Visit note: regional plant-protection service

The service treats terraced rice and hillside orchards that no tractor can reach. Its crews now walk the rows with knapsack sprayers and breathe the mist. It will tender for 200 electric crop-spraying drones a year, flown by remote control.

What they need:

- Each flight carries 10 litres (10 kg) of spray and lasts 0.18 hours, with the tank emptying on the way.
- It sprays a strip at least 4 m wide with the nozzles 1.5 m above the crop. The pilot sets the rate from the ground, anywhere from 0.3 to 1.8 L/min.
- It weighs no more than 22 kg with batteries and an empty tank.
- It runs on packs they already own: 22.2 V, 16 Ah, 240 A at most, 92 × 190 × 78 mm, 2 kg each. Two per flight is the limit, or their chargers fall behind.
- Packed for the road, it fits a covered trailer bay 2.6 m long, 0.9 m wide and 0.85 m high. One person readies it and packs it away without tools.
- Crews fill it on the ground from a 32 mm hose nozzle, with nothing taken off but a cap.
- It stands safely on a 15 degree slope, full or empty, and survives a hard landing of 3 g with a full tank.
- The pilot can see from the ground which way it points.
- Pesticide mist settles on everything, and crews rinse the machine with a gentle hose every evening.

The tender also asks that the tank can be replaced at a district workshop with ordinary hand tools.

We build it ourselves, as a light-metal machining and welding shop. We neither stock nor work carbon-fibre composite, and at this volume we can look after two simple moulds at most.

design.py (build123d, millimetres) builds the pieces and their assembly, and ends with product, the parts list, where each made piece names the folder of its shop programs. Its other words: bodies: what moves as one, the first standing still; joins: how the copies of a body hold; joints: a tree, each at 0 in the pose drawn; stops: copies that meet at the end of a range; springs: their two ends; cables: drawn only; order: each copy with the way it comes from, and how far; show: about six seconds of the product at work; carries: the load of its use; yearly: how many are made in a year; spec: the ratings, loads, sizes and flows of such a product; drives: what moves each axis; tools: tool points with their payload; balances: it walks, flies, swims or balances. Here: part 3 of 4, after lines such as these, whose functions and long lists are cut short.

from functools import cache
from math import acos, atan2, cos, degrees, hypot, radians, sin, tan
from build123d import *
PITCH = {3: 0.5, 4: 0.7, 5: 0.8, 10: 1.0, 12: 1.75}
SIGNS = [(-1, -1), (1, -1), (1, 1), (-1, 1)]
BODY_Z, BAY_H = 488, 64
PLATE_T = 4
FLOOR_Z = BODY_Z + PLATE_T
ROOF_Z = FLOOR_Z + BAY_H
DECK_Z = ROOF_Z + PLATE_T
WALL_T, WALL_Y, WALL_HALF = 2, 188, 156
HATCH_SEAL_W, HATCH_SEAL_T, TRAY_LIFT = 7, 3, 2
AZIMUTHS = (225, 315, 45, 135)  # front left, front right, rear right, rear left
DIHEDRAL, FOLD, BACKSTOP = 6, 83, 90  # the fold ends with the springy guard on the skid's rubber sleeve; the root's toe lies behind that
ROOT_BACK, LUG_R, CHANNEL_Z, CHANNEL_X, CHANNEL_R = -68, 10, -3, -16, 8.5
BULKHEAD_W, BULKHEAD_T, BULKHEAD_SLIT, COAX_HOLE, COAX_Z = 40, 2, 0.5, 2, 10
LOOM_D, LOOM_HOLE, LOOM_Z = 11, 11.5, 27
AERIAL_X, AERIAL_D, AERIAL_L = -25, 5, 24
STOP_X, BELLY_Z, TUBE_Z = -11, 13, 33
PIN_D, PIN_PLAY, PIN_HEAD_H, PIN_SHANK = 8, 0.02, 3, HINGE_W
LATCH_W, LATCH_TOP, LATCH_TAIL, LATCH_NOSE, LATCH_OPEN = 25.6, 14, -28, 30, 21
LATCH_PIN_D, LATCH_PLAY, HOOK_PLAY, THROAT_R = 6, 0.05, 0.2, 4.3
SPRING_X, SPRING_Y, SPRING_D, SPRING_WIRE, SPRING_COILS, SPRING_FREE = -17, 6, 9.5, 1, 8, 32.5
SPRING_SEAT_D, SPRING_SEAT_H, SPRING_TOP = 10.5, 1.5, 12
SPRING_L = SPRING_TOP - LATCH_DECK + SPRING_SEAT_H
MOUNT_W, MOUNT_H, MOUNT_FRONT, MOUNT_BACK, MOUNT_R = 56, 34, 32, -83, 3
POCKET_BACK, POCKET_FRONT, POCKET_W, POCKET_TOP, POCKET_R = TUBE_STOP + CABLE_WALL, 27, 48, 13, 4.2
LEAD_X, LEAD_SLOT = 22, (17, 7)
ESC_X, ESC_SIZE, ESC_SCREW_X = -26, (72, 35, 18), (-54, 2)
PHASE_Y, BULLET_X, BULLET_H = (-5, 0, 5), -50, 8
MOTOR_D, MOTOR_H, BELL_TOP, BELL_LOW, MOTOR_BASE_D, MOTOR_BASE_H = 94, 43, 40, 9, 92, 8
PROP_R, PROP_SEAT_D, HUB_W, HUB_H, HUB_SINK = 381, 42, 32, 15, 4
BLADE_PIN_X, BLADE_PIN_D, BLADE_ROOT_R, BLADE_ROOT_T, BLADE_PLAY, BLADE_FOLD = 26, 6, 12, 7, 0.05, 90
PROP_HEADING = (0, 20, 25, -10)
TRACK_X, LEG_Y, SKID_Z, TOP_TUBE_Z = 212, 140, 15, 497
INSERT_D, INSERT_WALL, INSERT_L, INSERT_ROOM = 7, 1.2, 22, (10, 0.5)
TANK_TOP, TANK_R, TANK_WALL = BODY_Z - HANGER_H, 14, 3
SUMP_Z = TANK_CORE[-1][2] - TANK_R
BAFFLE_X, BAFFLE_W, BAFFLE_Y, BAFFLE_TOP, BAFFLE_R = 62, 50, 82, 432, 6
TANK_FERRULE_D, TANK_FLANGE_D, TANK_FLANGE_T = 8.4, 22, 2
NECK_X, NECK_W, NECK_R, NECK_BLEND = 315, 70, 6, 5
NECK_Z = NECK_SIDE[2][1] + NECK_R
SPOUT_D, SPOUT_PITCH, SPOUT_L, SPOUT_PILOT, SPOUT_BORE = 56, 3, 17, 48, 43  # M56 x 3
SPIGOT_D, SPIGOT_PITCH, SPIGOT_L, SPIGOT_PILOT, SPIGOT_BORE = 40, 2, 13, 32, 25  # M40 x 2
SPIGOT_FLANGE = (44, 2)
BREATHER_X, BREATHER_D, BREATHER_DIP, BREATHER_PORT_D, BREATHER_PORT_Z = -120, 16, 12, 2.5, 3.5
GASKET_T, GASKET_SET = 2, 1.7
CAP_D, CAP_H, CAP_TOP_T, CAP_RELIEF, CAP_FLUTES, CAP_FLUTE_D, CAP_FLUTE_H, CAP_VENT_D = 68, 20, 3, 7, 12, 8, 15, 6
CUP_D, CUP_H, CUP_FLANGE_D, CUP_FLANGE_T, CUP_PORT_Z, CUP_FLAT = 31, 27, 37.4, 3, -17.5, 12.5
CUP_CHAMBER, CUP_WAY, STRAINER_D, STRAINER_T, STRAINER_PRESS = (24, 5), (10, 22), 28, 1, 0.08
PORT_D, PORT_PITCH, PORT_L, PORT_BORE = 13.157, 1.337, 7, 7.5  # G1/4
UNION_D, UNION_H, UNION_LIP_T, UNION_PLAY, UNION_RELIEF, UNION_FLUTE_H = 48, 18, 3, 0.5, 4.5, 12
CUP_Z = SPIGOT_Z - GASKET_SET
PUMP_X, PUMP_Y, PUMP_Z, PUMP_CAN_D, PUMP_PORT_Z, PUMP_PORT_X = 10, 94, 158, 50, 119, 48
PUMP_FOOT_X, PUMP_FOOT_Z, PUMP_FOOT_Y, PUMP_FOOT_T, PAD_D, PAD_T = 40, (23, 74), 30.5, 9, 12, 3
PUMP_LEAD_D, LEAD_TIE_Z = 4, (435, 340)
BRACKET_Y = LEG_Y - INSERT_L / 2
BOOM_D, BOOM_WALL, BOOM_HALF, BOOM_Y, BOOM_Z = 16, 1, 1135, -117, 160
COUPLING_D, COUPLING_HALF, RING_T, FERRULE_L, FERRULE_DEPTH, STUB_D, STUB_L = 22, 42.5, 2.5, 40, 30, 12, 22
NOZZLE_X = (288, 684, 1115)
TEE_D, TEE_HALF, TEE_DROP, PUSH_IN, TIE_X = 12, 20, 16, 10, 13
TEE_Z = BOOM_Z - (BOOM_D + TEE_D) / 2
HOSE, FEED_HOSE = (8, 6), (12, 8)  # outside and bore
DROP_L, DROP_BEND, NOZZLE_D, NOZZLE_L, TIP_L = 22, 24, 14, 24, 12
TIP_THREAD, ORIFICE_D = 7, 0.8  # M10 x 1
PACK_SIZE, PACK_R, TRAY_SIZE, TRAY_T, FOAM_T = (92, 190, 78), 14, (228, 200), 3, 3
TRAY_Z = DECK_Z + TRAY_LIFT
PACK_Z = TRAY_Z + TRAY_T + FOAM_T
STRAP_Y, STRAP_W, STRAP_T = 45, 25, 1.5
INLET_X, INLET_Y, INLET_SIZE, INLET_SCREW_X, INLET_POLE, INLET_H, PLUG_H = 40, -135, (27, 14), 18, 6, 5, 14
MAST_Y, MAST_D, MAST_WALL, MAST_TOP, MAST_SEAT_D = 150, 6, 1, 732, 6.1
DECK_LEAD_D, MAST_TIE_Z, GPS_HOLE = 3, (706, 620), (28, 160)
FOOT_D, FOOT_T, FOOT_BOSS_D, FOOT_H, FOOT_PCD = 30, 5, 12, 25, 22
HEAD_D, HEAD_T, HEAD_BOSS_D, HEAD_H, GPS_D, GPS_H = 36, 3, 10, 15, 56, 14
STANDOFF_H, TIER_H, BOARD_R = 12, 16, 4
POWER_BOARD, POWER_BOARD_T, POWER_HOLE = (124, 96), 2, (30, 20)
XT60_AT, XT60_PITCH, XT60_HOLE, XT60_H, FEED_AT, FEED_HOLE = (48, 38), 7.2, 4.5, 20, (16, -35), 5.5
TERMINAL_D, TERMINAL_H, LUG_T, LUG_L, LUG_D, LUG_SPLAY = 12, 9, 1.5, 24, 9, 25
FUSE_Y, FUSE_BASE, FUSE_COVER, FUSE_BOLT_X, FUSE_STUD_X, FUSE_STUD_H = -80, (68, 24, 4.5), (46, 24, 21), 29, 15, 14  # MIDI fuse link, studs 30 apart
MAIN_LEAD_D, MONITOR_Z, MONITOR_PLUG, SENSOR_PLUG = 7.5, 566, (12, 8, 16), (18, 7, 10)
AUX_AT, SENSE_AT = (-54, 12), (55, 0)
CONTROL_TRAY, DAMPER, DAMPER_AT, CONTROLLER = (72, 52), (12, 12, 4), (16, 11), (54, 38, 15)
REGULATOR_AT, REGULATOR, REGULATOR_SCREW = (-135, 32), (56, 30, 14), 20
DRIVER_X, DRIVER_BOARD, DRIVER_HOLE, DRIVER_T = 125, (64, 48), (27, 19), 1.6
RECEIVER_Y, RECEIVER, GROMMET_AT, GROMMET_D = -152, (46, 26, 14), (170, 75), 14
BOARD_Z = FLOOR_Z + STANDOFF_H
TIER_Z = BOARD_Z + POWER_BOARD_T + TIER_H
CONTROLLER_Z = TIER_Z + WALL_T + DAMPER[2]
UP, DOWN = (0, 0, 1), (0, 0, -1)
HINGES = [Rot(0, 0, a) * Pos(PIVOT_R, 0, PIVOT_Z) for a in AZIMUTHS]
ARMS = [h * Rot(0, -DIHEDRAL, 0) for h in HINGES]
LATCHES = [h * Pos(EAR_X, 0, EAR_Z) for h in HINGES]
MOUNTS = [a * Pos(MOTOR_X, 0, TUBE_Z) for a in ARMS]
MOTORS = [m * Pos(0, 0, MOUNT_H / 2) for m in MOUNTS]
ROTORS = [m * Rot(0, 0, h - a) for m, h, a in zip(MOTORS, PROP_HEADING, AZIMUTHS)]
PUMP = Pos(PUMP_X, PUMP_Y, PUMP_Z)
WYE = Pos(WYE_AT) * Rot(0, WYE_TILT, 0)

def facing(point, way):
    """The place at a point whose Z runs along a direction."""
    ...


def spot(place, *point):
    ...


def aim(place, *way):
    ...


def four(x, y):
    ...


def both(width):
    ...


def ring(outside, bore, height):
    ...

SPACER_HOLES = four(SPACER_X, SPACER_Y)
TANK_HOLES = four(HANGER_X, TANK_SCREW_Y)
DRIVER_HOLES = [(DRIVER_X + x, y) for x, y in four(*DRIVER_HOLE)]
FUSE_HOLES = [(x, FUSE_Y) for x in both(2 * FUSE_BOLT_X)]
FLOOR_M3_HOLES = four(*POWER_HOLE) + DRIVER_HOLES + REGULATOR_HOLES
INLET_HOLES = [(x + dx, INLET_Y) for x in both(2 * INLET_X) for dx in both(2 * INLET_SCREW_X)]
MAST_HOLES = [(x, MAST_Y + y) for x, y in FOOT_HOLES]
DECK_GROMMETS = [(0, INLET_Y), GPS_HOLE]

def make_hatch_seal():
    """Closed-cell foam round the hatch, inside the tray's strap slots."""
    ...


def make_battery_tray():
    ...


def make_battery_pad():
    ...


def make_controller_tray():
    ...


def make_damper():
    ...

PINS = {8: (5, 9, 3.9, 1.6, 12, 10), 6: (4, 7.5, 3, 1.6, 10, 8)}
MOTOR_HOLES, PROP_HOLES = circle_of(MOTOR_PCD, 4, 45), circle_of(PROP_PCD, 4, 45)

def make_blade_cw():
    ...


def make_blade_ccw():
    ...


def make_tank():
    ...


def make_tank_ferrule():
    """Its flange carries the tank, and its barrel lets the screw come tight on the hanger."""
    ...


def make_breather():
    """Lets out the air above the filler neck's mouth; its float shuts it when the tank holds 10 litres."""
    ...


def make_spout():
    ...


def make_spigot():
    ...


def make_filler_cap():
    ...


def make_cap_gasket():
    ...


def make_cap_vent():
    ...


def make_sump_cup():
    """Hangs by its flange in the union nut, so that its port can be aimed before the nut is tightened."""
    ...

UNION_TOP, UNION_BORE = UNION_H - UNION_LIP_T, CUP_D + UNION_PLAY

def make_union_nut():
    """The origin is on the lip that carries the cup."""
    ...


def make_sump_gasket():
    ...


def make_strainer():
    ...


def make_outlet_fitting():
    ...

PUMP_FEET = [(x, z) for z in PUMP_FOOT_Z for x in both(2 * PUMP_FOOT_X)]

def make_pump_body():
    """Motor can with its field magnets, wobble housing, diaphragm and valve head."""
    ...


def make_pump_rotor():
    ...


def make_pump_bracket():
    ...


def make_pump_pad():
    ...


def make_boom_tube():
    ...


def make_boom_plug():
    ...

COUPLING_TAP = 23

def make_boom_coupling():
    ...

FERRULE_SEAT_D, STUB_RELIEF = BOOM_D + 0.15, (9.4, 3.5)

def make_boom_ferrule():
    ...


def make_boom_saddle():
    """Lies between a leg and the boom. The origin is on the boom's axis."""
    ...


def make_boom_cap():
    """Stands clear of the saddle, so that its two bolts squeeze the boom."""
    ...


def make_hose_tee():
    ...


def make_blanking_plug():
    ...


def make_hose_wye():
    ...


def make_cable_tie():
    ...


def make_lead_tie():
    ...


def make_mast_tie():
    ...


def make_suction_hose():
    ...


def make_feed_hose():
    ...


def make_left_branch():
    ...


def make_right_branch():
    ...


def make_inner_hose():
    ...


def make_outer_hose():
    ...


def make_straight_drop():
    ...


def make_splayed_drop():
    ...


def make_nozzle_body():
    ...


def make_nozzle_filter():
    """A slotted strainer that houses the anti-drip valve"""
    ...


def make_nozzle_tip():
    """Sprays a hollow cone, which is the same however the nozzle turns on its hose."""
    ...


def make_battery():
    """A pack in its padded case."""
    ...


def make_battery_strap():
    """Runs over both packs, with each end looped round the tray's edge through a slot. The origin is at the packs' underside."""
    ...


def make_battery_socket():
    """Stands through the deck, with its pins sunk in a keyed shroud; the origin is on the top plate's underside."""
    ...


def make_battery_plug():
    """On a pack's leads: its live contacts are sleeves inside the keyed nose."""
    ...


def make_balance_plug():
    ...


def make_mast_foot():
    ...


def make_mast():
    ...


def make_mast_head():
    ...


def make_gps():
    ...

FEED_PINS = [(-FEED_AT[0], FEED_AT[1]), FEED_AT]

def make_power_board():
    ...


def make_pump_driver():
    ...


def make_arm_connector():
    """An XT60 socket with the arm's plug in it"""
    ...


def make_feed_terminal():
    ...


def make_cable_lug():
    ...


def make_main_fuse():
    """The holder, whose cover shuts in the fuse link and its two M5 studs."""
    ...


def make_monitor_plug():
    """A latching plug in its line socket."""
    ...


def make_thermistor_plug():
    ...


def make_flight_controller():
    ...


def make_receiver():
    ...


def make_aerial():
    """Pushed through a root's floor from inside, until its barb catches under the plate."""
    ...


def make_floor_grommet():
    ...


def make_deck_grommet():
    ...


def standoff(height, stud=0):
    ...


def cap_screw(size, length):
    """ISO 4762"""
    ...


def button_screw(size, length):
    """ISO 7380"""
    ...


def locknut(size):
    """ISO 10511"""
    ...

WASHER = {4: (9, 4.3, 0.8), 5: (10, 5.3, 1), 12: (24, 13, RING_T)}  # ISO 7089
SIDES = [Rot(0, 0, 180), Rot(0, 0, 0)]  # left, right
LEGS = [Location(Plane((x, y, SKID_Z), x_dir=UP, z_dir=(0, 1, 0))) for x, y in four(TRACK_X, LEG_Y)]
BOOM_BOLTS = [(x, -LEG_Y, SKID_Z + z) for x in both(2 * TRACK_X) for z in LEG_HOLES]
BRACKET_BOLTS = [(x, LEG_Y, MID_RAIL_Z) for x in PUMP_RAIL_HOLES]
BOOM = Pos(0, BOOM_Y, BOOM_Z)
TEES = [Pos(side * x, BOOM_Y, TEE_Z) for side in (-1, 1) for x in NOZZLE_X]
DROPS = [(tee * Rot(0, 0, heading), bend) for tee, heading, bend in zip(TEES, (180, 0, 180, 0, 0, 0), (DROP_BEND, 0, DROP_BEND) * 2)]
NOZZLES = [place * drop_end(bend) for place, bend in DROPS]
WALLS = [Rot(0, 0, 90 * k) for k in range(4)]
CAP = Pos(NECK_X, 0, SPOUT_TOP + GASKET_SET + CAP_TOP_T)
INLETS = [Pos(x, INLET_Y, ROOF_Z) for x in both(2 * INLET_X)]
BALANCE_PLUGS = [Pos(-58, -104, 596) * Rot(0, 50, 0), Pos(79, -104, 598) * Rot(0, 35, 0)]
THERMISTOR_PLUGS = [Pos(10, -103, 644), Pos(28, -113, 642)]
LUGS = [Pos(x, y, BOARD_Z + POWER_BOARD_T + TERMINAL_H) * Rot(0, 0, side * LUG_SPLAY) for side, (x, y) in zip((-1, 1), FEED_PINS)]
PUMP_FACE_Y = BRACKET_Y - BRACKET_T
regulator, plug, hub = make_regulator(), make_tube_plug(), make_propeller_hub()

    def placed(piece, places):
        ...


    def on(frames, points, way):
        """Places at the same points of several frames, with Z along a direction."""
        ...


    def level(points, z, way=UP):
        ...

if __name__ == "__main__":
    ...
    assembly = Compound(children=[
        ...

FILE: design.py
        *placed(hub, [r * Pos(0, 0, MOTOR_H) for r in ROTORS[0::2]]),  # Clockwise propeller hub
        *placed(hub, [r * Pos(0, 0, MOTOR_H) for r in ROTORS[1::2]]),  # Anticlockwise propeller hub
        *placed(make_blade_cw(), [r * Pos(0, 0, MOTOR_H) * s for r in ROTORS[0::2] for s in SIDES]),  # Clockwise propeller blade
        *placed(make_blade_ccw(), [r * Pos(0, 0, MOTOR_H) * s for r in ROTORS[1::2] for s in SIDES]),  # Anticlockwise propeller blade
        *placed(cap_screw(4, 20), on(ROTORS, [(x, y, MOTOR_H + HUB_H - HUB_SINK) for x, y in PROP_HOLES], UP)),  # Propeller screw

        Pos(0, 0, 0) * make_tank(),  # Tank-1
        Pos(NECK_X, 0, NECK_Z) * make_spout(),  # Spout-1
        facing((0, 0, SUMP_Z), DOWN) * make_spigot(),  # Spigot-1
        Pos(BREATHER_X, 0, TANK_TOP) * make_breather(),  # Breather-1
        *placed(make_tank_ferrule(), level(TANK_HOLES, BAFFLE_TOP)),  # Tank ferrule
        *placed(cap_screw(5, 40), level(TANK_HOLES, BAFFLE_TOP - TANK_FLANGE_T, DOWN)),  # Tank screw
        CAP * make_filler_cap(),  # Filler cap-1
        CAP * make_cap_vent(),  # Cap vent-1
        CAP * Pos(0, 0, -CAP_TOP_T - GASKET_T) * make_cap_gasket(),  # Cap gasket-1
        Pos(0, 0, CUP_Z) * make_sump_cup(),  # Sump cup-1
        Pos(0, 0, CUP_Z - CUP_FLANGE_T) * make_union_nut(),  # Union nut-1
        Pos(0, 0, CUP_Z) * make_sump_gasket(),  # Sump gasket-1
        Pos(0, 0, CUP_Z - STRAINER_T) * make_strainer(),  # Strainer-1
        facing((-CUP_FLAT, 0, CUP_Z + CUP_PORT_Z), (-1, 0, 0)) * make_outlet_fitting(),  # Outlet fitting-1
        PUMP * make_pump_body(),  # Pump body-1
        PUMP * make_pump_rotor(),  # Pump rotor-1
        Pos(PUMP_X, BRACKET_Y, PUMP_Z) * Rot(90, 0, 0) * make_pump_bracket(),  # Pump bracket-1
        *placed(make_pump_pad(), on([PUMP], [(x, PUMP_FOOT_Y, z) for x, z in PUMP_FEET], (0, 1, 0))),  # Pump pad
        *placed(button_screw(4, 20), on([PUMP], [(x, BRACKET_Y - PUMP_Y, z) for x, z in PUMP_FEET], (0, 1, 0))),  # Pump bolt
        *placed(locknut(4), on([PUMP], [(x, PUMP_FOOT_Y - PUMP_FOOT_T, z) for x, z in PUMP_FEET], (0, -1, 0))),  # Pump nut
        *placed(button_screw(4, 30), [facing((x, y + INSERT_L / 2, z), (0, 1, 0)) for x, y, z in BRACKET_BOLTS]),  # Bracket bolt
        *placed(locknut(4), [facing((x, PUMP_FACE_Y, z), (0, -1, 0)) for x, _, z in BRACKET_BOLTS]),  # Bracket nut

        *placed(make_boom_tube(), [BOOM * s for s in SIDES]),  # Boom tube
        *placed(make_boom_plug(), on([BOOM * s for s in SIDES], [(BOOM_HALF, 0, 0)], (1, 0, 0))),  # Boom plug
        BOOM * Rot(0, 90, 0) * make_boom_coupling(),  # Boom coupling-1
        *placed(ring(*WASHER[STUB_D]), on([BOOM * s for s in SIDES], [(COUPLING_HALF, 0, 0)], (1, 0, 0))),  # Boom washer
        *placed(make_boom_ferrule(), on([BOOM * s for s in SIDES], [(COUPLING_HALF + RING_T, 0, 0)], (1, 0, 0))),  # Boom ferrule
        *placed(make_boom_saddle(), [BOOM * Pos(x, 0, 0) for x in both(2 * TRACK_X)]),  # Boom saddle
        *placed(make_boom_cap(), [BOOM * Pos(x, 0, 0) for x in both(2 * TRACK_X)]),  # Boom cap
        *placed(cap_screw(4, 45), [facing((x, y - INSERT_L / 2, z), (0, -1, 0)) for x, y, z in BOOM_BOLTS]),  # Boom bolt
        *placed(make_hose_tee(), TEES),  # Hose tee
        *placed(make_cable_tie(), [t * Pos(x, 0, BOOM_Z - TEE_Z) for t in TEES for x in both(2 * TIE_X)]),  # Cable tie
        *placed(make_lead_tie(), [LEGS[2] * Pos(z - SKID_Z, 0, 0) for z in LEAD_TIE_Z]),  # Lead tie
        *placed(make_blanking_plug(), on([Pos(0, BOOM_Y, TEE_Z) * s for s in SIDES], [(NOZZLE_X[2] + TEE_HALF, 0, 0)], (1, 0, 0))),  # Blanking plug
        WYE * make_hose_wye(),  # Hose wye-1
        Pos(0, 0, 0) * make_suction_hose(),  # Suction hose-1
        Pos(0, 0, 0) * make_feed_hose(),  # Feed hose-1
        Pos(0, 0, 0) * make_left_branch(),  # Left branch-1
        Pos(0, 0, 0) * make_right_branch(),  # Right branch-1
        *placed(make_inner_hose(), [Pos(side * sum(NOZZLE_X[:2]) / 2, BOOM_Y, TEE_Z) for side in (-1, 1)]),  # Inner hose
        *placed(make_outer_hose(), [Pos(side * sum(NOZZLE_X[1:]) / 2, BOOM_Y, TEE_Z) for side in (-1, 1)]),  # Outer hose
        *placed(make_splayed_drop(), [place for place, bend in DROPS if bend]),  # Splayed drop
        *placed(make_straight_drop(), [place for place, bend in DROPS if not bend]),  # Straight drop
        *placed(make_nozzle_body(), NOZZLES),  # Nozzle body
        *placed(make_nozzle_filter(), [n * Pos(0, 0, TIP_THREAD - NOZZLE_L) for n in NOZZLES]),  # Nozzle filter
        *placed(make_nozzle_tip(), [n * Pos(0, 0, -NOZZLE_L) for n in NOZZLES]),  # Nozzle tip

        Pos(0, 0, TRAY_Z) * make_battery_tray(),  # Battery tray-1
        Pos(0, 0, TRAY_Z - HATCH_SEAL_T) * make_hatch_seal(),  # Hatch seal-1
        *placed(button_screw(4, 12), level(SPACER_HOLES, TRAY_Z + TRAY_T)),  # Tray screw
        Pos(0, 0, TRAY_Z + TRAY_T) * make_battery_pad(),  # Battery pad-1
        *placed(make_battery(), [Pos(x, 0, PACK_Z) for x in both(PACK_SIZE[0])]),  # Battery
        *placed(make_battery_strap(), [Pos(0, y, PACK_Z) for y in both(2 * STRAP_Y)]),  # Battery strap
        *placed(make_battery_socket(), INLETS),  # Battery socket
        *placed(button_screw(3, 10), level(INLET_HOLES, DECK_Z)),  # Inlet screw
        *placed(make_battery_plug(), [i * Pos(0, 0, PLATE_T + INLET_H) for i in INLETS]),  # Battery plug
        *placed(make_balance_plug(), BALANCE_PLUGS),  # Balance plug
        *placed(make_thermistor_plug(), THERMISTOR_PLUGS),  # Thermistor plug
        Pos(0, MAST_Y, DECK_Z) * make_mast_foot(),  # Mast foot-1
        *placed(button_screw(3, 10), level(MAST_HOLES, ROOF_Z, DOWN)),  # Mast screw
        Pos(0, MAST_Y, DECK_Z + FOOT_T) * make_mast(),  # Mast-1
        Pos(0, MAST_Y, MAST_TOP) * make_mast_head(),  # Mast head-1
        Pos(0, MAST_Y, MAST_TOP + HEAD_T) * make_gps(),  # GPS antenna-1
        *placed(make_mast_tie(), [Location(Plane((0, MAST_Y, z), x_dir=UP, z_dir=(0, -1, 0))) for z in MAST_TIE_Z]),  # Mast tie
        Pos(0, 0, BOARD_Z) * make_power_board(),  # Power board-1
        *placed(make_feed_terminal(), level(FEED_PINS, BOARD_Z + POWER_BOARD_T)),  # Feed terminal
        *placed(make_cable_lug(), LUGS),  # Cable lug
        *placed(button_screw(5, 8), on(LUGS, [(0, 0, LUG_T)], UP)),  # Terminal screw
        *placed(make_arm_connector(), [Pos(x, y, BOARD_Z + POWER_BOARD_T) for x, y in four(*XT60_AT)]),  # Arm connector
        Pos(0, FUSE_Y, FLOOR_Z) * make_main_fuse(),  # Main fuse-1
        *placed(button_screw(4, 16), level(FUSE_HOLES, BODY_Z, DOWN)),  # Fuse bolt
        *placed(locknut(4), level(FUSE_HOLES, FLOOR_Z + FUSE_BASE[2])),  # Fuse nut
        Pos(0, INLET_Y, MONITOR_Z) * make_monitor_plug(),  # Monitor plug-1
        Pos(DRIVER_X, 0, BOARD_Z) * make_pump_driver(),  # Pump driver-1
        *placed(standoff(STANDOFF_H), level(four(*POWER_HOLE) + DRIVER_HOLES, FLOOR_Z)),  # Standoff
        *placed(standoff(TIER_H, 6), level(four(*POWER_HOLE), BOARD_Z + POWER_BOARD_T)),  # Tier standoff
        *placed(button_screw(3, 10), level(FLOOR_M3_HOLES, BODY_Z, DOWN)),  # Module screw
        *placed(button_screw(3, 6), level(four(*POWER_HOLE), TIER_Z + WALL_T) + level(DRIVER_HOLES, BOARD_Z + DRIVER_T)),  # Board screw
        Pos(0, 0, TIER_Z) * make_controller_tray(),  # Controller tray-1
        *placed(make_damper(), level(four(*DAMPER_AT), TIER_Z + WALL_T)),  # Damper
        Pos(0, 0, CONTROLLER_Z) * make_flight_controller(),  # Flight controller-1
        Pos(0, RECEIVER_Y, FLOOR_Z) * make_receiver(),  # Receiver-1
        *placed(make_aerial(), on(HINGES[:2], [(AERIAL_X, 0, CHANNEL_Z)], UP)),  # Aerial
        Pos(REGULATOR_AT[0], REGULATOR_AT[1], FLOOR_Z) * regulator,  # Pump regulator-1
        Pos(REGULATOR_AT[0], -REGULATOR_AT[1], FLOOR_Z) * regulator,  # Control regulator-1
        Pos(*GROMMET_AT, BODY_Z) * make_floor_grommet(),  # Floor grommet-1
        *placed(make_deck_grommet(), level(DECK_GROMMETS, ROOF_Z)),  # Deck grommet
    ])

# ---------------------------------------------------------------- product
AL, HARD_AL, LAMINATE = "aluminium 6061-T6", "aluminium 7075-T6", "phenolic laminate"
RED, BLACK, GRAPHITE, SILVER = (f"{colour} anodised aluminium" for colour in ("#b3242f", "#1c1d21", "#343841", "#dfe1e6"))
CARBON = "#33353b plastic"
PLASTIC, BLUE, NATURAL = "#25272b plastic", "#4a8fd8 plastic", "#e6e9da plastic"
MOTOR = "brushless outrunner motor 8120, 120 rpm/V, 44.4 V 2700 W"
PROPELLERS = {hand: f"folding carbon propeller 30 x 9 {hand}, with friction hinges" for hand in ("CW", "CCW")}
PUMP_UNIT = "diaphragm pump with DC motor 12 V 45 W, 3.5 L/min, with a 5 bar bypass"
# Six tips pass 0.66 L/min at 0.5 bar, 1.6 at 3 bar and 2.1 at 5 bar; for less, down to 0.25 L/min, the driver runs the pump in bursts
NOZZLE = "hollow cone spray nozzle 80-0067, 0.27 L/min at 3 bar, with filter and 0.35 bar anti-drip valve"


def made(folder, material, finish, **more):
    return {"folder": folder, "material": material, "finish": finish, **more}


def bought(name, finish, material, grams, **more):
    return {"bought": name, "finish": finish, "material": material, "grams": grams, **more}


def stainless(name):
    return {"bought": name, "finish": "stainless steel"}


def thread(size, start, end, male=False, pitch=None):
    return {"male": male, "d": size, "pitch": pitch or PITCH[size], "from": start, "to": end}


def made_pin(folder, diameter):
    size, length, _, relief_w, *_ = PINS[diameter]
    return made(folder, "stainless steel 303", "stainless steel", threads=[thread(size, (0, 0, -PIN_SHANK - relief_w), (0, 0, -PIN_SHANK - length), True)])


def bought_hose(size, grams):
    return bought(f"polyurethane hose {size[0]} x {size[1]}", BLUE if size == FEED_HOSE else "#30343b plastic", "TPU", grams, flexible=True, tube=size[0])


PIECES = {
    "Skid": made("skid", AL, SILVER),
    "Front leg": made("front_leg", AL, SILVER),
    "Rear leg": made("rear_leg", AL, SILVER),
    "Bolt insert": made("bolt_insert", AL, SILVER),
    "Top tube": made("top_tube", AL, SILVER),
    "Top rail": made("top_rail", AL, SILVER),
    "Cross rail": made("cross_rail", AL, SILVER),
    "Pump rail": made("pump_rail", AL, SILVER),
    "Skid sleeve": made("skid_sleeve", "rubber EPDM", "#54484a plastic"),
    "Half sleeve": made("half_sleeve", "rubber EPDM", "#54484a plastic"),

    "Skid plug": bought("ribbed rubber tube plug 22", "#6d3c42 plastic", "rubber EPDM", 3),
    "Tube plug": bought("ribbed rubber tube plug 22", "#e4e6ea plastic", "rubber EPDM", 3),
    "Boom plug": bought("ribbed rubber tube plug 16", PLASTIC, "rubber EPDM", 2),
    "Hanger": made("hanger", AL, BLACK),
    "Rail liner": made("rail_liner", "rubber EPDM", PLASTIC),
    "Bottom plate": made("bottom_plate", LAMINATE, CARBON),
    "Top plate": made("top_plate", LAMINATE, CARBON),
    "Side wall": made("side_wall", LAMINATE, CARBON),
    "Wall post": made("wall_post", AL, RED),
    "Spacer": made("spacer", AL, RED),
    "Floor nut": bought("broaching nut M4 for laminate", "stainless steel", "stainless steel 303", 1, threads=[thread(4, (0, 0, -1.5), (0, 0, 2))]),
    "Bulkhead": made("bulkhead", "rubber EPDM", PLASTIC),
    # The front arms are red and the rear ones black, so that the pilot sees the heading
    "Front root": made("hinge_root", AL, BLACK),
    "Rear root": made("hinge_root", AL, RED),
    "Front latch": made("latch", AL, BLACK),
    "Rear latch": made("latch", AL, RED),
    "Front socket": made("arm_socket", AL, RED),
    "Rear socket": made("arm_socket", AL, BLACK),
    "Front mount": made("motor_mount", AL, RED),
    "Rear mount": made("motor_mount", AL, BLACK),
    "Front cover": made("mount_cover", "aluminium 5052-H32", RED),
    "Rear cover": made("mount_cover", "aluminium 5052-H32", BLACK),
    "Pivot bush": made("pivot_bush", "acetal (POM)", PLASTIC),
    "Pivot pin": made_pin("pivot_pin", PIN_D),
    "Latch pin": made_pin("latch_pin", LATCH_PIN_D),
    "Latch spring": made("latch_spring", "stainless steel 304", "stainless steel"),
    "Arm tube": made("arm_tube", HARD_AL, GRAPHITE),
    "Guard": made("guard", "rubber PU", PLASTIC),
    "Guard ferrule": made("guard_ferrule", AL, BLACK),
    "Socket grommet": bought("rubber grommet 20 for a 5 panel, slit", PLASTIC, "rubber EPDM", 2.5),
    "Mount grommet": bought("rubber grommet 20 for a 5 panel, slit", PLASTIC, "rubber EPDM", 2.5),
    "Blade strap": bought("hook-and-loop strap 20 x 380", "#30333a plastic", "fabric", 3, flexible=True),
    "Speed controller": bought("brushless speed controller 44.4 V 80 A, potted, with settable current limit and 4 mm bullet sockets", BLACK, "aluminium", 110, threads=[thread(3, (x, 0, 0), (x, 0, 6)) for x in ESC_SCREW_X]),
    "Motor stator": bought(MOTOR, BLACK, "aluminium", 270, threads=[thread(4, (x, y, 0), (x, y, 8)) for x, y in MOTOR_HOLES]),
    "Motor winding": bought(MOTOR, "copper", "copper", 130),
    "Motor rotor": bought(MOTOR, BLACK, "aluminium", 160, threads=[thread(4, (x, y, MOTOR_H), (x, y, MOTOR_H - 9.5)) for x, y in PROP_HOLES]),
    "Motor magnets": bought(MOTOR, "nickel", "NdFeB", 85),
    "Motor bearing outer": bought(MOTOR, "steel", "bearing steel 100Cr6", 8),
    "Motor bearing inner": bought(MOTOR, "steel", "bearing steel 100Cr6", 3),
    "Motor shaft clip": bought(MOTOR, "steel", "spring steel", 2),
    "Clockwise propeller hub": bought(PROPELLERS["CW"], BLACK, "aluminium", 66),
    "Anticlockwise propeller hub": bought(PROPELLERS["CCW"], BLACK, "aluminium", 66),
    "Clockwise propeller blade": bought(PROPELLERS["CW"], "#555a66 plastic", "carbon fibre", 57),
    "Anticlockwise propeller blade": bought(PROPELLERS["CCW"], "#555a66 plastic", "carbon fibre", 57),
    "Tank": made("tank", "HDPE", NATURAL),
    "Spout": made("spout", "HDPE", NATURAL, threads=[thread(SPOUT_D, (0, 0, 0), (0, 0, SPOUT_L), True, SPOUT_PITCH)]),
    "Spigot": made("spigot", "HDPE", NATURAL, threads=[thread(SPIGOT_D, (0, 0, SPIGOT_FLANGE[1] + 1.5 * SPIGOT_PITCH), (0, 0, SPIGOT_L), True, SPIGOT_PITCH)]),
    "Breather": bought("float vent valve 16 in an FKM grommet body", PLASTIC, "rubber FKM", 5),
    "Tank ferrule": made("tank_ferrule", AL, BLACK),
    "Filler cap": made("filler_cap", "HDPE", "#3f8ae6 plastic", threads=[thread(SPOUT_D, (0, 0, -CAP_H), (0, 0, -CAP_TOP_T - CAP_RELIEF), False, SPOUT_PITCH)]),
    "Cap vent": bought("snap-in vent valve 6", "#3f8ae6 plastic", "silicone", 1),
    "Cap gasket": made("cap_gasket", "rubber FKM", PLASTIC),
    "Sump cup": made("sump_cup", "acetal (POM)", PLASTIC, threads=[thread(PORT_D, (-CUP_FLAT, 0, CUP_PORT_Z), (PORT_L + 2 - CUP_FLAT, 0, CUP_PORT_Z), False, PORT_PITCH)]),
    "Union nut": made("union_nut", "acetal (POM)", PLASTIC, threads=[thread(SPIGOT_D, (0, 0, UNION_TOP), (0, 0, UNION_RELIEF), False, SPIGOT_PITCH)]),
    "Sump gasket": made("sump_gasket", "rubber FKM", PLASTIC),
    "Strainer": bought("strainer disc 28, 50 mesh", "stainless steel", "stainless steel 316", 2),
    "Outlet fitting": bought("push-in fitting 12, G1/4 with seal", BLUE, "acetal (POM)", 9, threads=[thread(PORT_D, (0, 0, 0), (0, 0, -PORT_L), True, PORT_PITCH)]),
    "Pump body": bought(PUMP_UNIT, "#1f2024 plastic", "PP", 450),
    "Pump rotor": bought(PUMP_UNIT, "copper", "steel", 170),
    "Pump bracket": made("pump_bracket", "aluminium 5052-H32", BLACK),
    "Pump pad": made("pump_pad", "rubber EPDM", PLASTIC),
    "Boom tube": made("boom_tube", HARD_AL, GRAPHITE),
    "Boom coupling": made("boom_coupling", AL, RED, threads=[thread(STUB_D, (0, 0, s * COUPLING_HALF), (0, 0, s * (COUPLING_HALF - COUPLING_TAP))) for s in (-1, 1)]),
    "Boom ferrule": made("boom_ferrule", AL, RED, threads=[thread(STUB_D, (0, 0, -STUB_RELIEF[1]), (0, 0, -STUB_L), True)]),
    "Boom saddle": made("boom_saddle", AL, SILVER),
    "Boom cap": made("boom_cap", AL, SILVER),
    "Hose tee": bought("push-in tee 8", PLASTIC, "acetal (POM)", 7),
    "Hose wye": bought("push-in Y fitting 12-8-8", "#2f3a52 plastic", "acetal (POM)", 14),
    "Blanking plug": bought("push-in blanking plug 8", PLASTIC, "acetal (POM)", 1),
    "Cable tie": bought("cable tie 3.6 x 150", PLASTIC, "PA6", 1, flexible=True),
    "Lead tie": bought("cable tie 3.6 x 150", PLASTIC, "PA6", 1, flexible=True),
    "Mast tie": bought("cable tie 3.6 x 150", PLASTIC, "PA6", 1, flexible=True),
    "Suction hose": bought_hose(FEED_HOSE, 26),
    "Feed hose": bought_hose(FEED_HOSE, 28),
    "Left branch": bought_hose(HOSE, 9),
    "Right branch": bought_hose(HOSE, 10),
    "Inner hose": bought_hose(HOSE, 11),
    "Outer hose": bought_hose(HOSE, 11),
    "Splayed drop": bought_hose(HOSE, 1),
    "Straight drop": bought_hose(HOSE, 1),
    "Nozzle body": bought(NOZZLE, "#3a3e45 plastic", "acetal (POM)", 6, threads=[thread(10, (0, 0, -NOZZLE_L), (0, 0, TIP_THREAD - NOZZLE_L))]),
    "Nozzle filter": bought(NOZZLE, "stainless steel", "stainless steel 316", 1),
    "Nozzle tip": bought(NOZZLE, "#858b93 plastic", "acetal (POM)", 3, threads=[thread(10, (0, 0, 0), (0, 0, TIP_THREAD), True)]),
    "Battery tray": made("battery_tray", LAMINATE, CARBON),
    "Hatch seal": made("hatch_seal", "foam", PLASTIC),
    "Battery pad": made("battery_pad", "foam", PLASTIC),
    "Battery": bought("lithium polymer battery pack 6S 22.2 V 16 Ah 15C, with protection and isolated thermistor", "#1d1e22 plastic", "PVC", 2000),
    "Battery strap": bought("hook-and-loop strap 25 x 550 with buckle and looped ends", "#17181a plastic", "fabric", 18, flexible=True),
    "Battery socket": bought("QS8 anti-spark panel socket, keyed and shrouded, 110 A, 300 A burst, with brass M3 inserts", "#d9b3a8 plastic", "PA6", 22, threads=[thread(3, (x, 0, 0), (x, 0, -6)) for x in both(2 * INLET_SCREW_X)]),
    "Battery plug": bought("QS8 anti-spark plug, keyed, 110 A, 300 A burst", "#e0b9ae plastic", "PA6", 18),
    "Balance plug": bought("JST XH plug, 7 way", "white plastic", "PA6", 1),
    "Mast foot": made("mast_foot", AL, BLACK),
    "Mast": made("mast", HARD_AL, GRAPHITE),
    "Mast head": made("mast_head", AL, BLACK),
    "GPS antenna": bought("GPS receiver with compass 5 V 0.5 W", "#33363c plastic", "ASA", 35),
    "Power board": made("power_board", "FR4", "black plastic"),
    "Pump driver": made("pump_driver", "FR4", "green plastic"),
    "Main fuse": bought("MIDI fuse 150 A 58 V in a covered bolt-down holder", PLASTIC, "PA6", 45),
    "Feed terminal": bought("solder-in screw terminal M5, 250 A", "nickel", "brass", 8, threads=[thread(5, (0, 0, TERMINAL_H), (0, 0, 1))]),
    "Cable lug": bought("tube lug M5 for 6 AWG", "nickel", "copper", 6),
    "Monitor plug": bought("JST SM plug and line socket, 4 way", "#d9a9a0 plastic", "PA6", 2),
    "Thermistor plug": bought("JST SM plug and line socket, 2 way", "white plastic", "PA6", 1),
    "Arm connector": bought("XT60 board socket with plug 60 A", "#e8b81c plastic", "PA6", 7),
    "Standoff": bought("aluminium standoff M3 x 12", BLACK, "aluminium", 0.6, threads=[thread(3, (0, 0, 0), (0, 0, STANDOFF_H))]),
    "Tier standoff": bought("aluminium standoff M3 x 16 with stud", BLACK, "aluminium", 1.1, threads=[thread(3, (0, 0, TIER_H), (0, 0, TIER_H - 8)), thread(3, (0, 0, 0), (0, 0, -6), True)]),
    "Controller tray": made("controller_tray", LAMINATE, CARBON),
    "Damper": made("damper", "foam", "#8a8d92 plastic"),
    "Flight controller": bought("flight controller with gyroscopes, accelerometers and barometer 5 V 2 W", "aluminium", "aluminium", 60),
    "Receiver": bought("radio receiver 2.4 GHz, 9 channels, 5 V 0.4 W", PLASTIC, "ABS", 14),
    "Aerial": bought("rubber stub aerial 2.4 GHz", PLASTIC, "rubber EPDM", 2),
    "Pump regulator": bought("step-down regulator 44.4 V to 12 V 8 A, potted", BLACK, "aluminium", 55, threads=[thread(3, (x, 0, 0), (x, 0, 7)) for x in both(2 * REGULATOR_SCREW)]),
    "Control regulator": bought("step-down regulator 44.4 V to 5 V 3 A, potted", BLACK, "aluminium", 45, threads=[thread(3, (x, 0, 0), (x, 0, 7)) for x in both(2 * REGULATOR_SCREW)]),
    "Floor grommet": bought("rubber grommet 14 for a 4 panel and a 4 lead, slit", PLASTIC, "rubber EPDM", 1.5),
    "Deck grommet": bought("rubber grommet 14 for a 4 panel and a 3 lead, slit", PLASTIC, "rubber EPDM", 1.5),
    **{name: stainless(size) for name, size in {
        "Hanger screw": "ISO4762 M4x40", "Floor screw": "ISO7380 M4x12", "Deck screw": "ISO7380 M4x12", "Wall screw": "ISO7380 M4x10", "Tray screw": "ISO7380 M4x12",
        "Latch washer": "ISO7089 M4", "Latch nut": "ISO10511 M4", "Pivot washer": "ISO7089 M5", "Pivot nut": "ISO10511 M5", "Fuse bolt": "ISO7380 M4x16", "Fuse nut": "ISO10511 M4",
        "Pump bolt": "ISO7380 M4x20", "Pump nut": "ISO10511 M4", "Bracket bolt": "ISO7380 M4x30", "Bracket nut": "ISO10511 M4",
        "Tank screw": "ISO4762 M5x40", "Boom washer": "ISO7089 M12", "Boom bolt": "ISO4762 M4x45", "Motor screw": "ISO4762 M4x10",
        "Inlet screw": "ISO7380 M3x10", "Mast screw": "ISO7380 M3x10", "Module screw": "ISO7380 M3x10", "Board screw": "ISO7380 M3x6",
        "Socket clamp screw": "ISO7380 M5x35", "Socket lock screw": "ISO7380 M4x10", "Mount clamp screw": "ISO4762 M4x14",
        "Mount lock screw": "ISO7380 M4x10", "Terminal screw": "ISO7380 M5x8", "Cover screw": "ISO7380 M3x8", "Heat sink screw": "ISO7380 M3x6",
        "Guard foot screw": "ISO7380 M3x12", "Guard nose screw": "ISO7380 M3x10", "Propeller screw": "ISO4762 M4x20",
    }.items()},
}


def run(name, count, first=1):
    return [f"{name}-{n}" for n in range(first, first + count)]


def share(name, k, count=1):
    """The copies of a piece that belong to corner k."""
    return run(name, count, k * count + 1)


def end_of(name, k):
    """Corner k's copy of a piece that differs from front to rear."""
    return f"{'Front' if k < 2 else 'Rear'} {name}-{k % 2 + 1}"


def put(names, way=None, travel=0, **more):
    step = {"put": [names] if isinstance(names, str) else names, **more}
    return {**step, "from": way, "travel": travel} if way else step


def group(name, *steps):
    return {"group": name, "steps": list(steps)}


def propeller(k):
    """Corner k's hub and its two blades."""
    hand = "Anticlockwise" if k % 2 else "Clockwise"
    return share(f"{hand} propeller hub", k // 2) + share(f"{hand} propeller blade", k // 2, 2)


def motor_fixed(k):
    return share("Motor stator", k) + share("Motor winding", k) + share("Motor bearing outer", k, 2)


def motor_turning(k):
    return share("Motor rotor", k) + share("Motor magnets", k) + share("Motor bearing inner", k, 2) + share("Motor shaft clip", k)


ARM_COPIES = {"Pivot pin": 1, "Pivot washer": 1, "Pivot nut": 1, "Guard ferrule": 3, "Socket clamp screw": 1, "Socket lock screw": 1, "Socket grommet": 1, "Arm tube": 1, "Blade strap": 1, "Mount clamp screw": 2,
              "Mount lock screw": 1, "Mount grommet": 1, "Cover screw": 4, "Speed controller": 1, "Heat sink screw": 2, "Guard": 1, "Guard foot screw": 2, "Guard nose screw": 1, "Motor screw": 4}
# Before an arm folds, its hub is turned across it, and both blades are folded back along it
STOWED = [{f"rotor {k + 1}": (270 + AZIMUTHS[k] - PROP_HEADING[k]) % 360 - 180, f"blade {2 * k + 1}": -BLADE_FOLD, f"blade {2 * k + 2}": BLADE_FOLD} for k in range(4)]
BODIES = {"airframe": ["Bottom plate-1"], "pump rotor": ["Pump rotor-1"]}
JOINS, JOINTS, STOPS, SPRINGS, DRIVES = [], [], [], [], []
for k in range(4):
    n = k + 1
    BODIES[f"arm {n}"] = [end_of(p, k) for p in ("socket", "mount", "cover")] + [c for p, count in ARM_COPIES.items() for c in share(p, k, count)] + motor_fixed(k)
    BODIES[f"rotor {n}"] = motor_turning(k) + propeller(k)[:1] + share("Propeller screw", k, 4)
    BODIES[f"latch {n}"] = [end_of("latch", k)]
    JOINS += [[b, end_of("root", k), "press"] for b in share("Pivot bush", k, 2)]
    JOINS += [[f"Arm tube-{n}", end_of(p, k), "clamp"] for p in ("socket", "mount")]
    JOINS += [[f"{p.title()} grommet-{n}", end_of(p, k), "snap"] for p in ("socket", "mount")]
    JOINS += [[f"Bulkhead-{n}", end_of("root", k), "glue"], [f"Blade strap-{n}", f"Arm tube-{n}", "tie"]]
    JOINTS += [
        {"name": f"latch {n}", "type": "hinge", "on": "airframe", "moves": f"latch {n}", "at": spot(LATCHES[k], 0, 0, 0), "axis": aim(LATCHES[k], 0, -1, 0), "range": [0, LATCH_OPEN]},
        {"name": f"fold {n}", "type": "hinge", "on": "airframe", "moves": f"arm {n}", "at": spot(ARMS[k], 0, 0, 0), "axis": aim(ARMS[k], 0, 1, 0), "range": [0, FOLD],
         "after": {f"latch {n}": LATCH_OPEN, **STOWED[k]}, "holds_by": [end_of("latch", k), end_of("socket", k)]},
        {"name": f"rotor {n}", "type": "hinge", "on": f"arm {n}", "moves": f"rotor {n}", "at": spot(MOTORS[k], 0, 0, MOTOR_H / 2), "axis": aim(MOTORS[k], *UP)},
    ]
    for number, blade, x in zip((2 * n - 1, 2 * n), propeller(k)[1:], both(2 * BLADE_PIN_X)):
        name, pair = f"blade {number}", [blade, propeller(k)[0]]
        BODIES[name] = [blade]
        JOINTS += [{"name": name, "type": "hinge", "on": f"rotor {n}", "moves": name, "at": spot(ROTORS[k], x, 0, MOTOR_H + HUB_H / 2), "axis": aim(MOTORS[k], *UP), "range": [-BLADE_FOLD, BLADE_FOLD], "holds_by": pair}]
        STOPS += [{"joint": name, "at": a, "between": pair} for a in (-BLADE_FOLD, BLADE_FOLD)]
    STOPS += [{"joint": f"latch {n}", "at": a, "between": [end_of("latch", k), "Top plate-1"]} for a in (0, LATCH_OPEN)]
    STOPS += [{"joint": f"fold {n}", "at": 0, "between": [end_of("socket", k), end_of("root", k)]}, {"joint": f"fold {n}", "at": FOLD, "between": [f"Guard-{n}", f"Skid sleeve-{n}"]}]
    SPRINGS += [{"copy": spring, "from": ["airframe", spot(LATCHES[k], SPRING_X, y, SPRING_TOP - SPRING_L)], "to": [f"latch {n}", spot(LATCHES[k], SPRING_X, y, SPRING_TOP)]}
                for spring, y in zip(share("Latch spring", k, 2), both(2 * SPRING_Y))]
    # Direct drive: 2970 rpm and 2.45 N m in loaded hover; 40 A rated; 60 A would give 4100 rpm and 135 N, and the controller's cap of 54 A gives 3960 rpm and 126 N
    DRIVES += [{"joint": f"rotor {n}", "by": [f"Motor stator-{n}", f"Motor rotor-{n}"], "rated": 3.0, "peak": 4.65, "speed": 4100 * 6, "brake": False}]
JOINTS += [{"name": "pump", "type": "hinge", "on": "airframe", "moves": "pump rotor", "at": spot(PUMP, 0, 0, 40), "axis": UP}]
DRIVES += [{"joint": "pump", "by": ["Pump body-1", "Pump rotor-1"], "rated": 0.1, "peak": 0.25, "speed": 3000 * 6, "brake": False}]

# The frame is TIG welded, and spout and spigot are fusion-welded. Mast and ferrules are bonded with epoxy, the rubbers with cyanoacrylate.
# The seams of the side walls are closed with a bead of silicone, and latch hooks and pins are greased
# Every screw in a tapped hole goes in with medium threadlocker
LADDERS = {"front": ("Front leg-1", "Front leg-2", ["Top rail-1", "Cross rail-1"]), "rear": ("Rear leg-2", "Rear leg-1", ["Top rail-2", "Pump rail-1", "Cross rail-2"])}
JOINS += [[r, upright, "weld"] for left, right, rails in LADDERS.values() for r in rails for upright in (left, right)]
INSERTED = ["Front leg-1", "Front leg-2", "Pump rail-1"]
JOINS += [[insert, host, "weld"] for k, host in enumerate(INSERTED) for insert in share("Bolt insert", k, 2)]
JOINS += [[tie, "Rear leg-1", "tie"] for tie in run("Lead tie", 2)] + [[tie, "Mast-1", "tie"] for tie in run("Mast tie", 2)]
JOINS += [[nut, "Bottom plate-1", "press"] for nut in run("Floor nut", 8)] + [[terminal, "Power board-1", "solder"] for terminal in run("Feed terminal", 2)]
for k, side in enumerate((1, 2, 2, 1)):
    JOINS += [[end_of("leg", k), f"Skid-{side}", "weld"], [end_of("leg", k), f"Top tube-{side}", "weld"]]
    JOINS += [[f"Rail liner-{k + 1}", f"Hanger-{k + 1}", "glue"]]
    JOINS += [[f"Skid sleeve-{k + 1}", f"Skid-{side}", "glue"], [f"Skid plug-{k + 1}", f"Skid-{side}", "press"], [f"Tube plug-{k + 1}", f"Top tube-{side}", "press"]]
    JOINS += [[f"Arm connector-{k + 1}", "Power board-1", "solder"]]
    JOINS += [[f"Damper-{k + 1}", other, "glue"] for other in ("Controller tray-1", "Flight controller-1")]
DROP_HOSES = ["Splayed drop-1", "Straight drop-1", "Splayed drop-2", "Splayed drop-3", "Straight drop-2", "Splayed drop-4"]
for k, drop in enumerate(DROP_HOSES):
    JOINS += [[drop, f"Hose tee-{k + 1}", "press"], [drop, f"Nozzle body-{k + 1}", "press"]]
    JOINS += [[tie, other, "tie"] for tie in share("Cable tie", k, 2) for other in (f"Hose tee-{k + 1}", f"Boom tube-{k // 3 + 1}")]
for k, branch in enumerate(("Left branch-1", "Right branch-1")):
    n, tees = k + 1, share("Hose tee", k, 3)
    line = ["Hose wye-1", branch, tees[0], f"Inner hose-{n}", tees[1], f"Outer hose-{n}", tees[2], f"Blanking plug-{n}"]
    JOINS += [[a, b, "press"] for a, b in zip(line, line[1:])]
    JOINS += [[f"Boom tube-{n}", f"Boom ferrule-{n}", "glue"], [f"Aerial-{n}", "Bottom plate-1", "snap"], [f"Battery plug-{n}", f"Battery socket-{n}", "press"]]
    JOINS += [[f"Half sleeve-{n}", f"Skid-{n}", "glue"], [f"Half sleeve-{n + 2}", f"Skid-{n}", "glue"], [f"Boom plug-{n}", f"Boom tube-{n}", "press"]]
    JOINS += [[f"Battery strap-{n}", other, "tie"] for other in ("Battery-1", "Battery-2", "Battery tray-1")]
FEED_LINE = ["Outlet fitting-1", "Suction hose-1", "Pump body-1", "Feed hose-1", "Hose wye-1"]
JOINS += [[a, b, "press"] for a, b in zip(FEED_LINE, FEED_LINE[1:])]
JOINS += [["Mast-1", "Mast foot-1", "glue"], ["Mast-1", "Mast head-1", "glue"], ["GPS antenna-1", "Mast head-1", "glue"], ["Receiver-1", "Bottom plate-1", "glue"],
          ["Battery pad-1", "Battery tray-1", "glue"], ["Hatch seal-1", "Battery tray-1", "glue"], ["Cap vent-1", "Filler cap-1", "snap"], ["Strainer-1", "Sump cup-1", "press"],
          ["Breather-1", "Tank-1", "snap"], ["Spout-1", "Tank-1", "weld"], ["Spigot-1", "Tank-1", "weld"], ["Floor grommet-1", "Bottom plate-1", "snap"],
          ["Deck grommet-1", "Top plate-1", "snap"], ["Deck grommet-2", "Top plate-1", "snap"]]


def pinned(name, k):
    """Fits one of corner k's shoulder pins."""
    left, right = aim(HINGES[k], 0, 1, 0), aim(HINGES[k], 0, -1, 0)
    return put(f"{name} pin-{k + 1}", left, 58), put(f"{name} washer-{k + 1}", right, 14), put(f"{name} nut-{k + 1}", right, 14)


def arm_steps(k):
    """Builds one arm aside."""
    n = k + 1
    out, back, left, right, up, down = (aim(ARMS[k], *w) for w in ((1, 0, 0), (-1, 0, 0), (0, 1, 0), (0, -1, 0), UP, DOWN))
    return group(
        f"arm {n}", put(end_of("mount", k)),
        put(motor_fixed(k) + motor_turning(k), up, 20), put(share("Motor screw", k, 4), down, 45),
        put(f"Mount grommet-{n}", back, 60), put(f"Arm tube-{n}", back, 60), put(f"Mount lock screw-{n}", right, 14), put(share("Mount clamp screw", k, 2), up, 30),
        group(f"socket {n}", put(end_of("socket", k)), put(f"Socket grommet-{n}", back, 12)),
        put(f"@socket {n}", back, 60), put(f"Socket lock screw-{n}", right, 14), put(f"Socket clamp screw-{n}", left, 40), put(f"Blade strap-{n}", in_place="wound"),
        group(f"cover {n}", put(end_of("cover", k)), put(f"Speed controller-{n}", up, 20), put(share("Heat sink screw", k, 2), down, 12)),
        put(f"@cover {n}", down, 30), put(share("Cover screw", k, 4), down, 14),
        put(f"Guard-{n}", down, 45), put(share("Guard ferrule", k, 3)[:2], down, 6), put(f"Guard ferrule-{3 * n}", out, 6),
        put(share("Guard foot screw", k, 2), down, 16), put(f"Guard nose screw-{n}", out, 12))


LEFT, RIGHT, FRONT, REAR = (-1, 0, 0), (1, 0, 0), (0, -1, 0), (0, 1, 0)
ORDER = [
    # Landing frame
    *[group(name, put(left), put(rails, RIGHT, 20), put(right, RIGHT, 20)) for name, (left, right, rails) in LADDERS.items()],
    put("Skid-1"), put("@front", UP, 30), put("@rear", UP, 30), put("Skid-2", DOWN, 30), put(run("Top tube", 2), UP, 30),
    put(run("Bolt insert", 4), FRONT, 25), put(run("Bolt insert", 2, 5), REAR, 25),
    put(run("Skid sleeve", 2), FRONT, 90), put(run("Skid sleeve", 2, 3), REAR, 90), put(run("Half sleeve", 2), UP, 20), put(run("Half sleeve", 2, 3), DOWN, 20),
    put(run("Skid plug", 2) + run("Tube plug", 2), FRONT, 20), put(run("Skid plug", 2, 3) + run("Tube plug", 2, 3), REAR, 20),
    # Floor of the body with its electronics and arms
    *[group(f"root {k + 1}", put(end_of("root", k)), *[put(b, aim(HINGES[k], 0, s, 0), 30) for b, s in zip(share("Pivot bush", k, 2), (-1, 1))],
            put(f"Bulkhead-{k + 1}", aim(HINGES[k], *LEFT), 10)) for k in range(4)],
    *[arm_steps(k) for k in range(4)],
    group("board", put("Power board-1"), put(run("Arm connector", 4) + run("Feed terminal", 2), UP, 10)),
    group(
        "body", put("Bottom plate-1"), put(run("Floor nut", 8), UP, 10), *[put(f"@root {k + 1}", UP, 20) for k in range(4)], put(run("Wall post", 4) + run("Spacer", 4), UP, 20), put(run("Floor screw", 24), DOWN, 16),
        put(run("Aerial", 2), UP, 45), put("Floor grommet-1", UP, 10), put(run("Standoff", 8) + ["Pump regulator-1", "Control regulator-1", "Receiver-1"], UP, 20), put(run("Module screw", 12), DOWN, 14),
        put("Main fuse-1", UP, 10), put(run("Fuse bolt", 2), DOWN, 20), put(run("Fuse nut", 2), UP, 10),
        put("@board", UP, 20), put("Pump driver-1", UP, 20), put(run("Tier standoff", 4), UP, 12), put("Controller tray-1", UP, 20), put(run("Board screw", 8), UP, 10),
        put(run("Damper", 4), UP, 10), put("Flight controller-1", UP, 20),
        *[step for k in range(4) for step in (put(f"@arm {k + 1}", aim(ARMS[k], 1, 0, 0), 40), *pinned("Pivot", k))]),
    *[group(f"hanger {n}", put(f"Hanger-{n}"), put(f"Rail liner-{n}", UP, 25)) for n in range(1, 5)],
    put("@body", UP, 60), *[put(f"@hanger {n}", DOWN, 30) for n in range(1, 5)], put(run("Hanger screw", 8), DOWN, 45),
    # Walls, deck and latches
    put(run("Side wall", 4), UP, 10), *[put(f"Wall screw-{k + 1}", aim(WALLS[k], *FRONT), 14) for k in range(4)],
    group("deck", put("Top plate-1"), put(run("Battery socket", 2), DOWN, 15), put(run("Inlet screw", 4), UP, 14), put(run("Deck grommet", 2), UP, 10), put("Mast foot-1", UP, 10), put(run("Mast screw", 3), DOWN, 14)),
    put("@deck", UP, 40), put(run("Deck screw", 20), UP, 16), put(run("Cable lug", 2), UP, 10), put(run("Terminal screw", 2), UP, 12),
    put(run("Latch spring", 8), UP, 10), put([end_of("latch", k) for k in range(4)], UP, 25),
    *[step for k in range(4) for step in pinned("Latch", k)],
    # Pump
    group("pump", put(["Pump body-1", "Pump rotor-1"]), put(run("Pump pad", 4), REAR, 10), put("Pump bracket-1", REAR, 10), put(run("Pump bolt", 4), REAR, 24), put(run("Pump nut", 4), FRONT, 10)),
    put("@pump", path=[[0, -2, 0], [0, 0, -30], [0, 90, 0]]), put(run("Bracket bolt", 2), REAR, 30),
    *[put(f"Bracket nut-{n}", path=[[0, -8, 0], [way * 40, 0, 0], [0, 0, -40], [0, 120, 0]]) for n, way in ((1, -1), (2, 1))],
    # The tank slides in from the right, and its screws go up inside its flutes
    group("cap", put("Filler cap-1"), put("Cap vent-1", UP, 10), put("Cap gasket-1", DOWN, 25)),
    group("cup", put("Sump cup-1"), put("Strainer-1", UP, 20), put("Union nut-1", DOWN, 45), put("Sump gasket-1", UP, 20), put("Outlet fitting-1", LEFT, 12)),
    group("tank", put("Tank-1"), put("Spout-1", UP, 10), put("Spigot-1", DOWN, 10), put("Breather-1", UP, 25), put("@cup", DOWN, 20)),
    put("@tank", path=[[0, 0, -3], [450, 0, 0]]),
    *[put(share(name, k, 2), path=[[0, 0, -drop], [0, side * 80, 0]]) for name, drop in (("Tank ferrule", 32), ("Tank screw", 45)) for k, side in enumerate((-1, 1))],
    put("@cap", UP, 25),
    # Boom and hoses
    *[group(f"boom half {n}", put(f"Boom tube-{n}"), put(f"Boom ferrule-{n}", inner, 35), put(f"Boom plug-{n}", outer, 20)) for n, inner, outer in ((1, RIGHT, LEFT), (2, LEFT, RIGHT))],
    put(run("Boom saddle", 2), REAR, 10),
    group("boom", put("Boom coupling-1"), put("Boom washer-1", LEFT, 10), put("Boom washer-2", RIGHT, 10), put("@boom half 1", LEFT, 30), put("@boom half 2", RIGHT, 30)),
    put("@boom", path=[[0, 60, 0], [1400, 0, 0]]), put(run("Boom cap", 2), REAR, 20), put(run("Boom bolt", 4), FRONT, 50),
    put(run("Hose tee", 6), DOWN, 20), put(run("Cable tie", 12) + run("Lead tie", 2), in_place="tied"), put("Blanking plug-1", LEFT, 15), put("Blanking plug-2", RIGHT, 15),
    put(DROP_HOSES, DOWN, 15), *[put([f"Nozzle {p}-{k + 1}" for p in ("body", "filter", "tip")], aim(NOZZLES[k], *DOWN), 15) for k in range(6)],
    put(run("Inner hose", 2) + run("Outer hose", 2) + ["Suction hose-1", "Feed hose-1"], in_place="threaded"), put("Hose wye-1", aim(WYE, *DOWN), 15),
    put(["Left branch-1", "Right branch-1"], in_place="threaded"),
    # Mast, packs and propellers
    put("Mast-1", UP, 25), put("Mast head-1", UP, 20), put("GPS antenna-1", UP, 10), put(run("Mast tie", 2), in_place="tied"),
    group("tray", put("Battery tray-1"), put("Hatch seal-1", DOWN, 10), put("Battery pad-1", UP, 10), put(run("Battery strap", 2), in_place="threaded")),
    put("@tray", UP, 20), put(run("Tray screw", 4), UP, 20), put("Battery-1", FRONT, 200), put("Battery-2", FRONT, 200),
    put(run("Battery plug", 2), UP, 15), put(run("Balance plug", 2) + run("Thermistor plug", 2) + ["Monitor plug-1"], FRONT, 10),
    *[put(names, aim(MOTORS[k], *UP), 25) for k in range(4) for names in (propeller(k), share("Propeller screw", k, 4))],
]


def lead(diameter, colour, *points):
    """A cable through (point, direction) on the airframe, or (body, point, direction)."""
    return {"d": diameter, "finish": f"{colour} rubber", "through": [list(p) if len(p) == 3 else ["airframe", *p] for p in points]}


def via(body, place, point, way=RIGHT):
    return body, spot(place, *point), aim(place, *way)


# Rails
#   44.4 V: two 22.2 V 16 Ah packs in series, 83 A in loaded hover, 217 A in a burst of full thrust; 6 AWG through the two QS8 plugs, which are the hard isolation,
#     a 150 A fuse in the link between them, and ring lugs on the power board
#   12 V 8 A: pump regulator, fused on the power board;  5 V 3 A: control regulator, fused on the power board
# Loads
#   Rotor motors 1 to 4, each capped at 54 A: three phases on bullet plugs from the 80 A speed controller in each mount; a 70 A fuse on the power board, an XT60,
#     and a sleeved loom of two 12 AWG wires and the flight controller's signal lead; no encoder or brake; the radio's disarm command cuts all four
#   Pump motor, 4 A: twin lead from the pump driver, which takes 12 V from its regulator and its pulse from the flight controller
#   Flight controller: 5 V lead, bus voltage from the power board's divider, and a pair from each pack's thermistor, which is insulated from the cells;
#     the balance plugs are for the charger only
#   GPS and compass: lead tied behind the mast;  receiver: bus lead to the flight controller, and a coaxial lead to each aerial
BOARD_TOP, DRIVER_TOP, PORT_Z = BOARD_Z + POWER_BOARD_T, BOARD_Z + DRIVER_T, CONTROLLER_Z + CONTROLLER[2] / 2
PORT_X, MODULE_Z = CONTROLLER[0] / 2 - 3, FLOOR_Z + REGULATOR[2] / 2
ESC_BACK, ESC_TOP = ESC_X - ESC_SIZE[0] / 2, ESC_SIZE[2] - MOUNT_H / 2


def loom(k, y, z):
    """The way of an arm's loom, or of a wire in it: a bow in the bay, which feeds the fold through the bulkhead, and then the middle of the arm."""
    arm, side = f"arm {k + 1}", SIGNS[k][0] * SIGNS[k][1]
    bow = [((-195, 18, 41), (0, 1, -0.1)), ((-158, 55, 33), (1, 0, -0.15)), ((-113, 27, 29), (0.48, -1, -0.05)), ((ROOT_BACK, 0, LOOM_Z), (1, 0, 0))]
    return [via("airframe", HINGES[k], (p[0], side * (p[1] + y), p[2] + z), (w[0], side * w[1], w[2])) for p, w in bow] + [
        via(arm, ARMS[k], (STOP_X, side * y, TUBE_Z + z)), via(arm, MOUNTS[k], (POCKET_BACK, side * y, z))]


CABLES = []
for k, (i, j) in enumerate(SIGNS):
    arm = f"arm {k + 1}"
    CABLES.append(lead(LOOM_D, "#2b2c30", *loom(k, 0, 0)))
    for pole, colour in ((-1, "red"), (1, "black")):
        plug = (i * XT60_AT[0] + pole * XT60_PITCH / 2, j * XT60_AT[1], BOARD_TOP + XT60_H)
        CABLES.append(lead(4.5, colour, (plug, UP), *loom(k, 0, 2.3 * pole), via(arm, MOUNTS[k], (ESC_BACK, 0, ESC_TOP - 3 + 2.3 * pole))))
    CABLES.append(lead(2.5, "white", ((i * PORT_X, j * 12, PORT_Z), (i, 0, 0)), ((i * 37, j * 30, PORT_Z + 6), (0, j, 0)), *loom(k, 3.5, 0), via(arm, MOUNTS[k], (ESC_BACK, 7 * i * j, ESC_TOP - 3))))
    # The phase leads run back over the speed controller, so that the cover can be let down to unplug them
    for y, colour in zip(PHASE_Y, ("red", "black", "yellow")):
        CABLES.append(lead(4.5, colour, via(arm, MOUNTS[k], (BULLET_X, y, ESC_TOP + BULLET_H / 2)), via(arm, MOUNTS[k], (LEAD_X - 14, y, ESC_TOP + 2.25)), via(arm, MOUNTS[k], (LEAD_X, y, MOUNT_H / 2), UP)))
PLUG_TOP, INLET_LOW, PACK_FACE, PACK_LEAD_Z = DECK_Z + INLET_H + PLUG_H, ROOF_Z - 12, -PACK_SIZE[1] / 2, PACK_Z + PACK_SIZE[2] - 14
for x, pole, terminal, colour in ((-INLET_X, -1, -54, "red"), (-INLET_X, 1, -24, "black"), (INLET_X, -1, 30, "red"), (INLET_X, 1, 58, "black")):
    CABLES.append(lead(MAIN_LEAD_D, colour, ((terminal, PACK_FACE, PACK_LEAD_Z), FRONT), ((x + pole * INLET_POLE, INLET_Y, PLUG_TOP), DOWN)))
for k, (side, colour, link) in enumerate(((-1, "red", "black"), (1, "black", "red"))):
    CABLES += [
        # The outer poles of the two sockets feed the power board, and the inner ones are linked through the main fuse
        lead(MAIN_LEAD_D, colour, ((side * (INLET_X + INLET_POLE), INLET_Y, INLET_LOW), DOWN), ((side * 42, INLET_Y + 27, 515), (-side * 0.25, 1, -0.1)), via("airframe", LUGS[k], (0, -LUG_L, LUG_D / 2 - 0.5), REAR)),
        lead(MAIN_LEAD_D, link, ((side * (INLET_X - INLET_POLE), INLET_Y, INLET_LOW), DOWN), ((side * FUSE_STUD_X, FUSE_Y - FUSE_COVER[1] / 2, FLOOR_Z + FUSE_STUD_H), REAR)),
        # Power board to regulator, and receiver to aerial
        lead(3.5, "red", ((AUX_AT[0], side * AUX_AT[1], BOARD_TOP), UP), ((-68, side * 17, 520), (-1, side * 0.4, 0)), ((REGULATOR_AT[0] + REGULATOR[0] / 2, side * REGULATOR_AT[1], MODULE_Z), LEFT)),
        lead(1.5, "grey", ((side * (RECEIVER[0] / 2 - 3), RECEIVER_Y - 4, MODULE_Z), (side, 0, 0)), ((side * 80, -136, 506), (side, 0.4, 0)), via("airframe", HINGES[k], (ROOT_BACK - BULKHEAD_T, 0, COAX_Z)),
             via("airframe", HINGES[k], (AERIAL_X - 10, 0, COAX_Z)), via("airframe", HINGES[k], (AERIAL_X, 0, CHANNEL_Z + 2), DOWN)),
    ]
for place, x in zip(BALANCE_PLUGS, (-74, 82)):
    CABLES.append(lead(3, "#d8d8d8", ((x, PACK_FACE, PACK_LEAD_Z + 4), FRONT), ((place.position.X + 5, PACK_FACE - 13, PACK_LEAD_Z - 19), DOWN), (spot(place, 0, 0, 0), aim(place, *DOWN))))
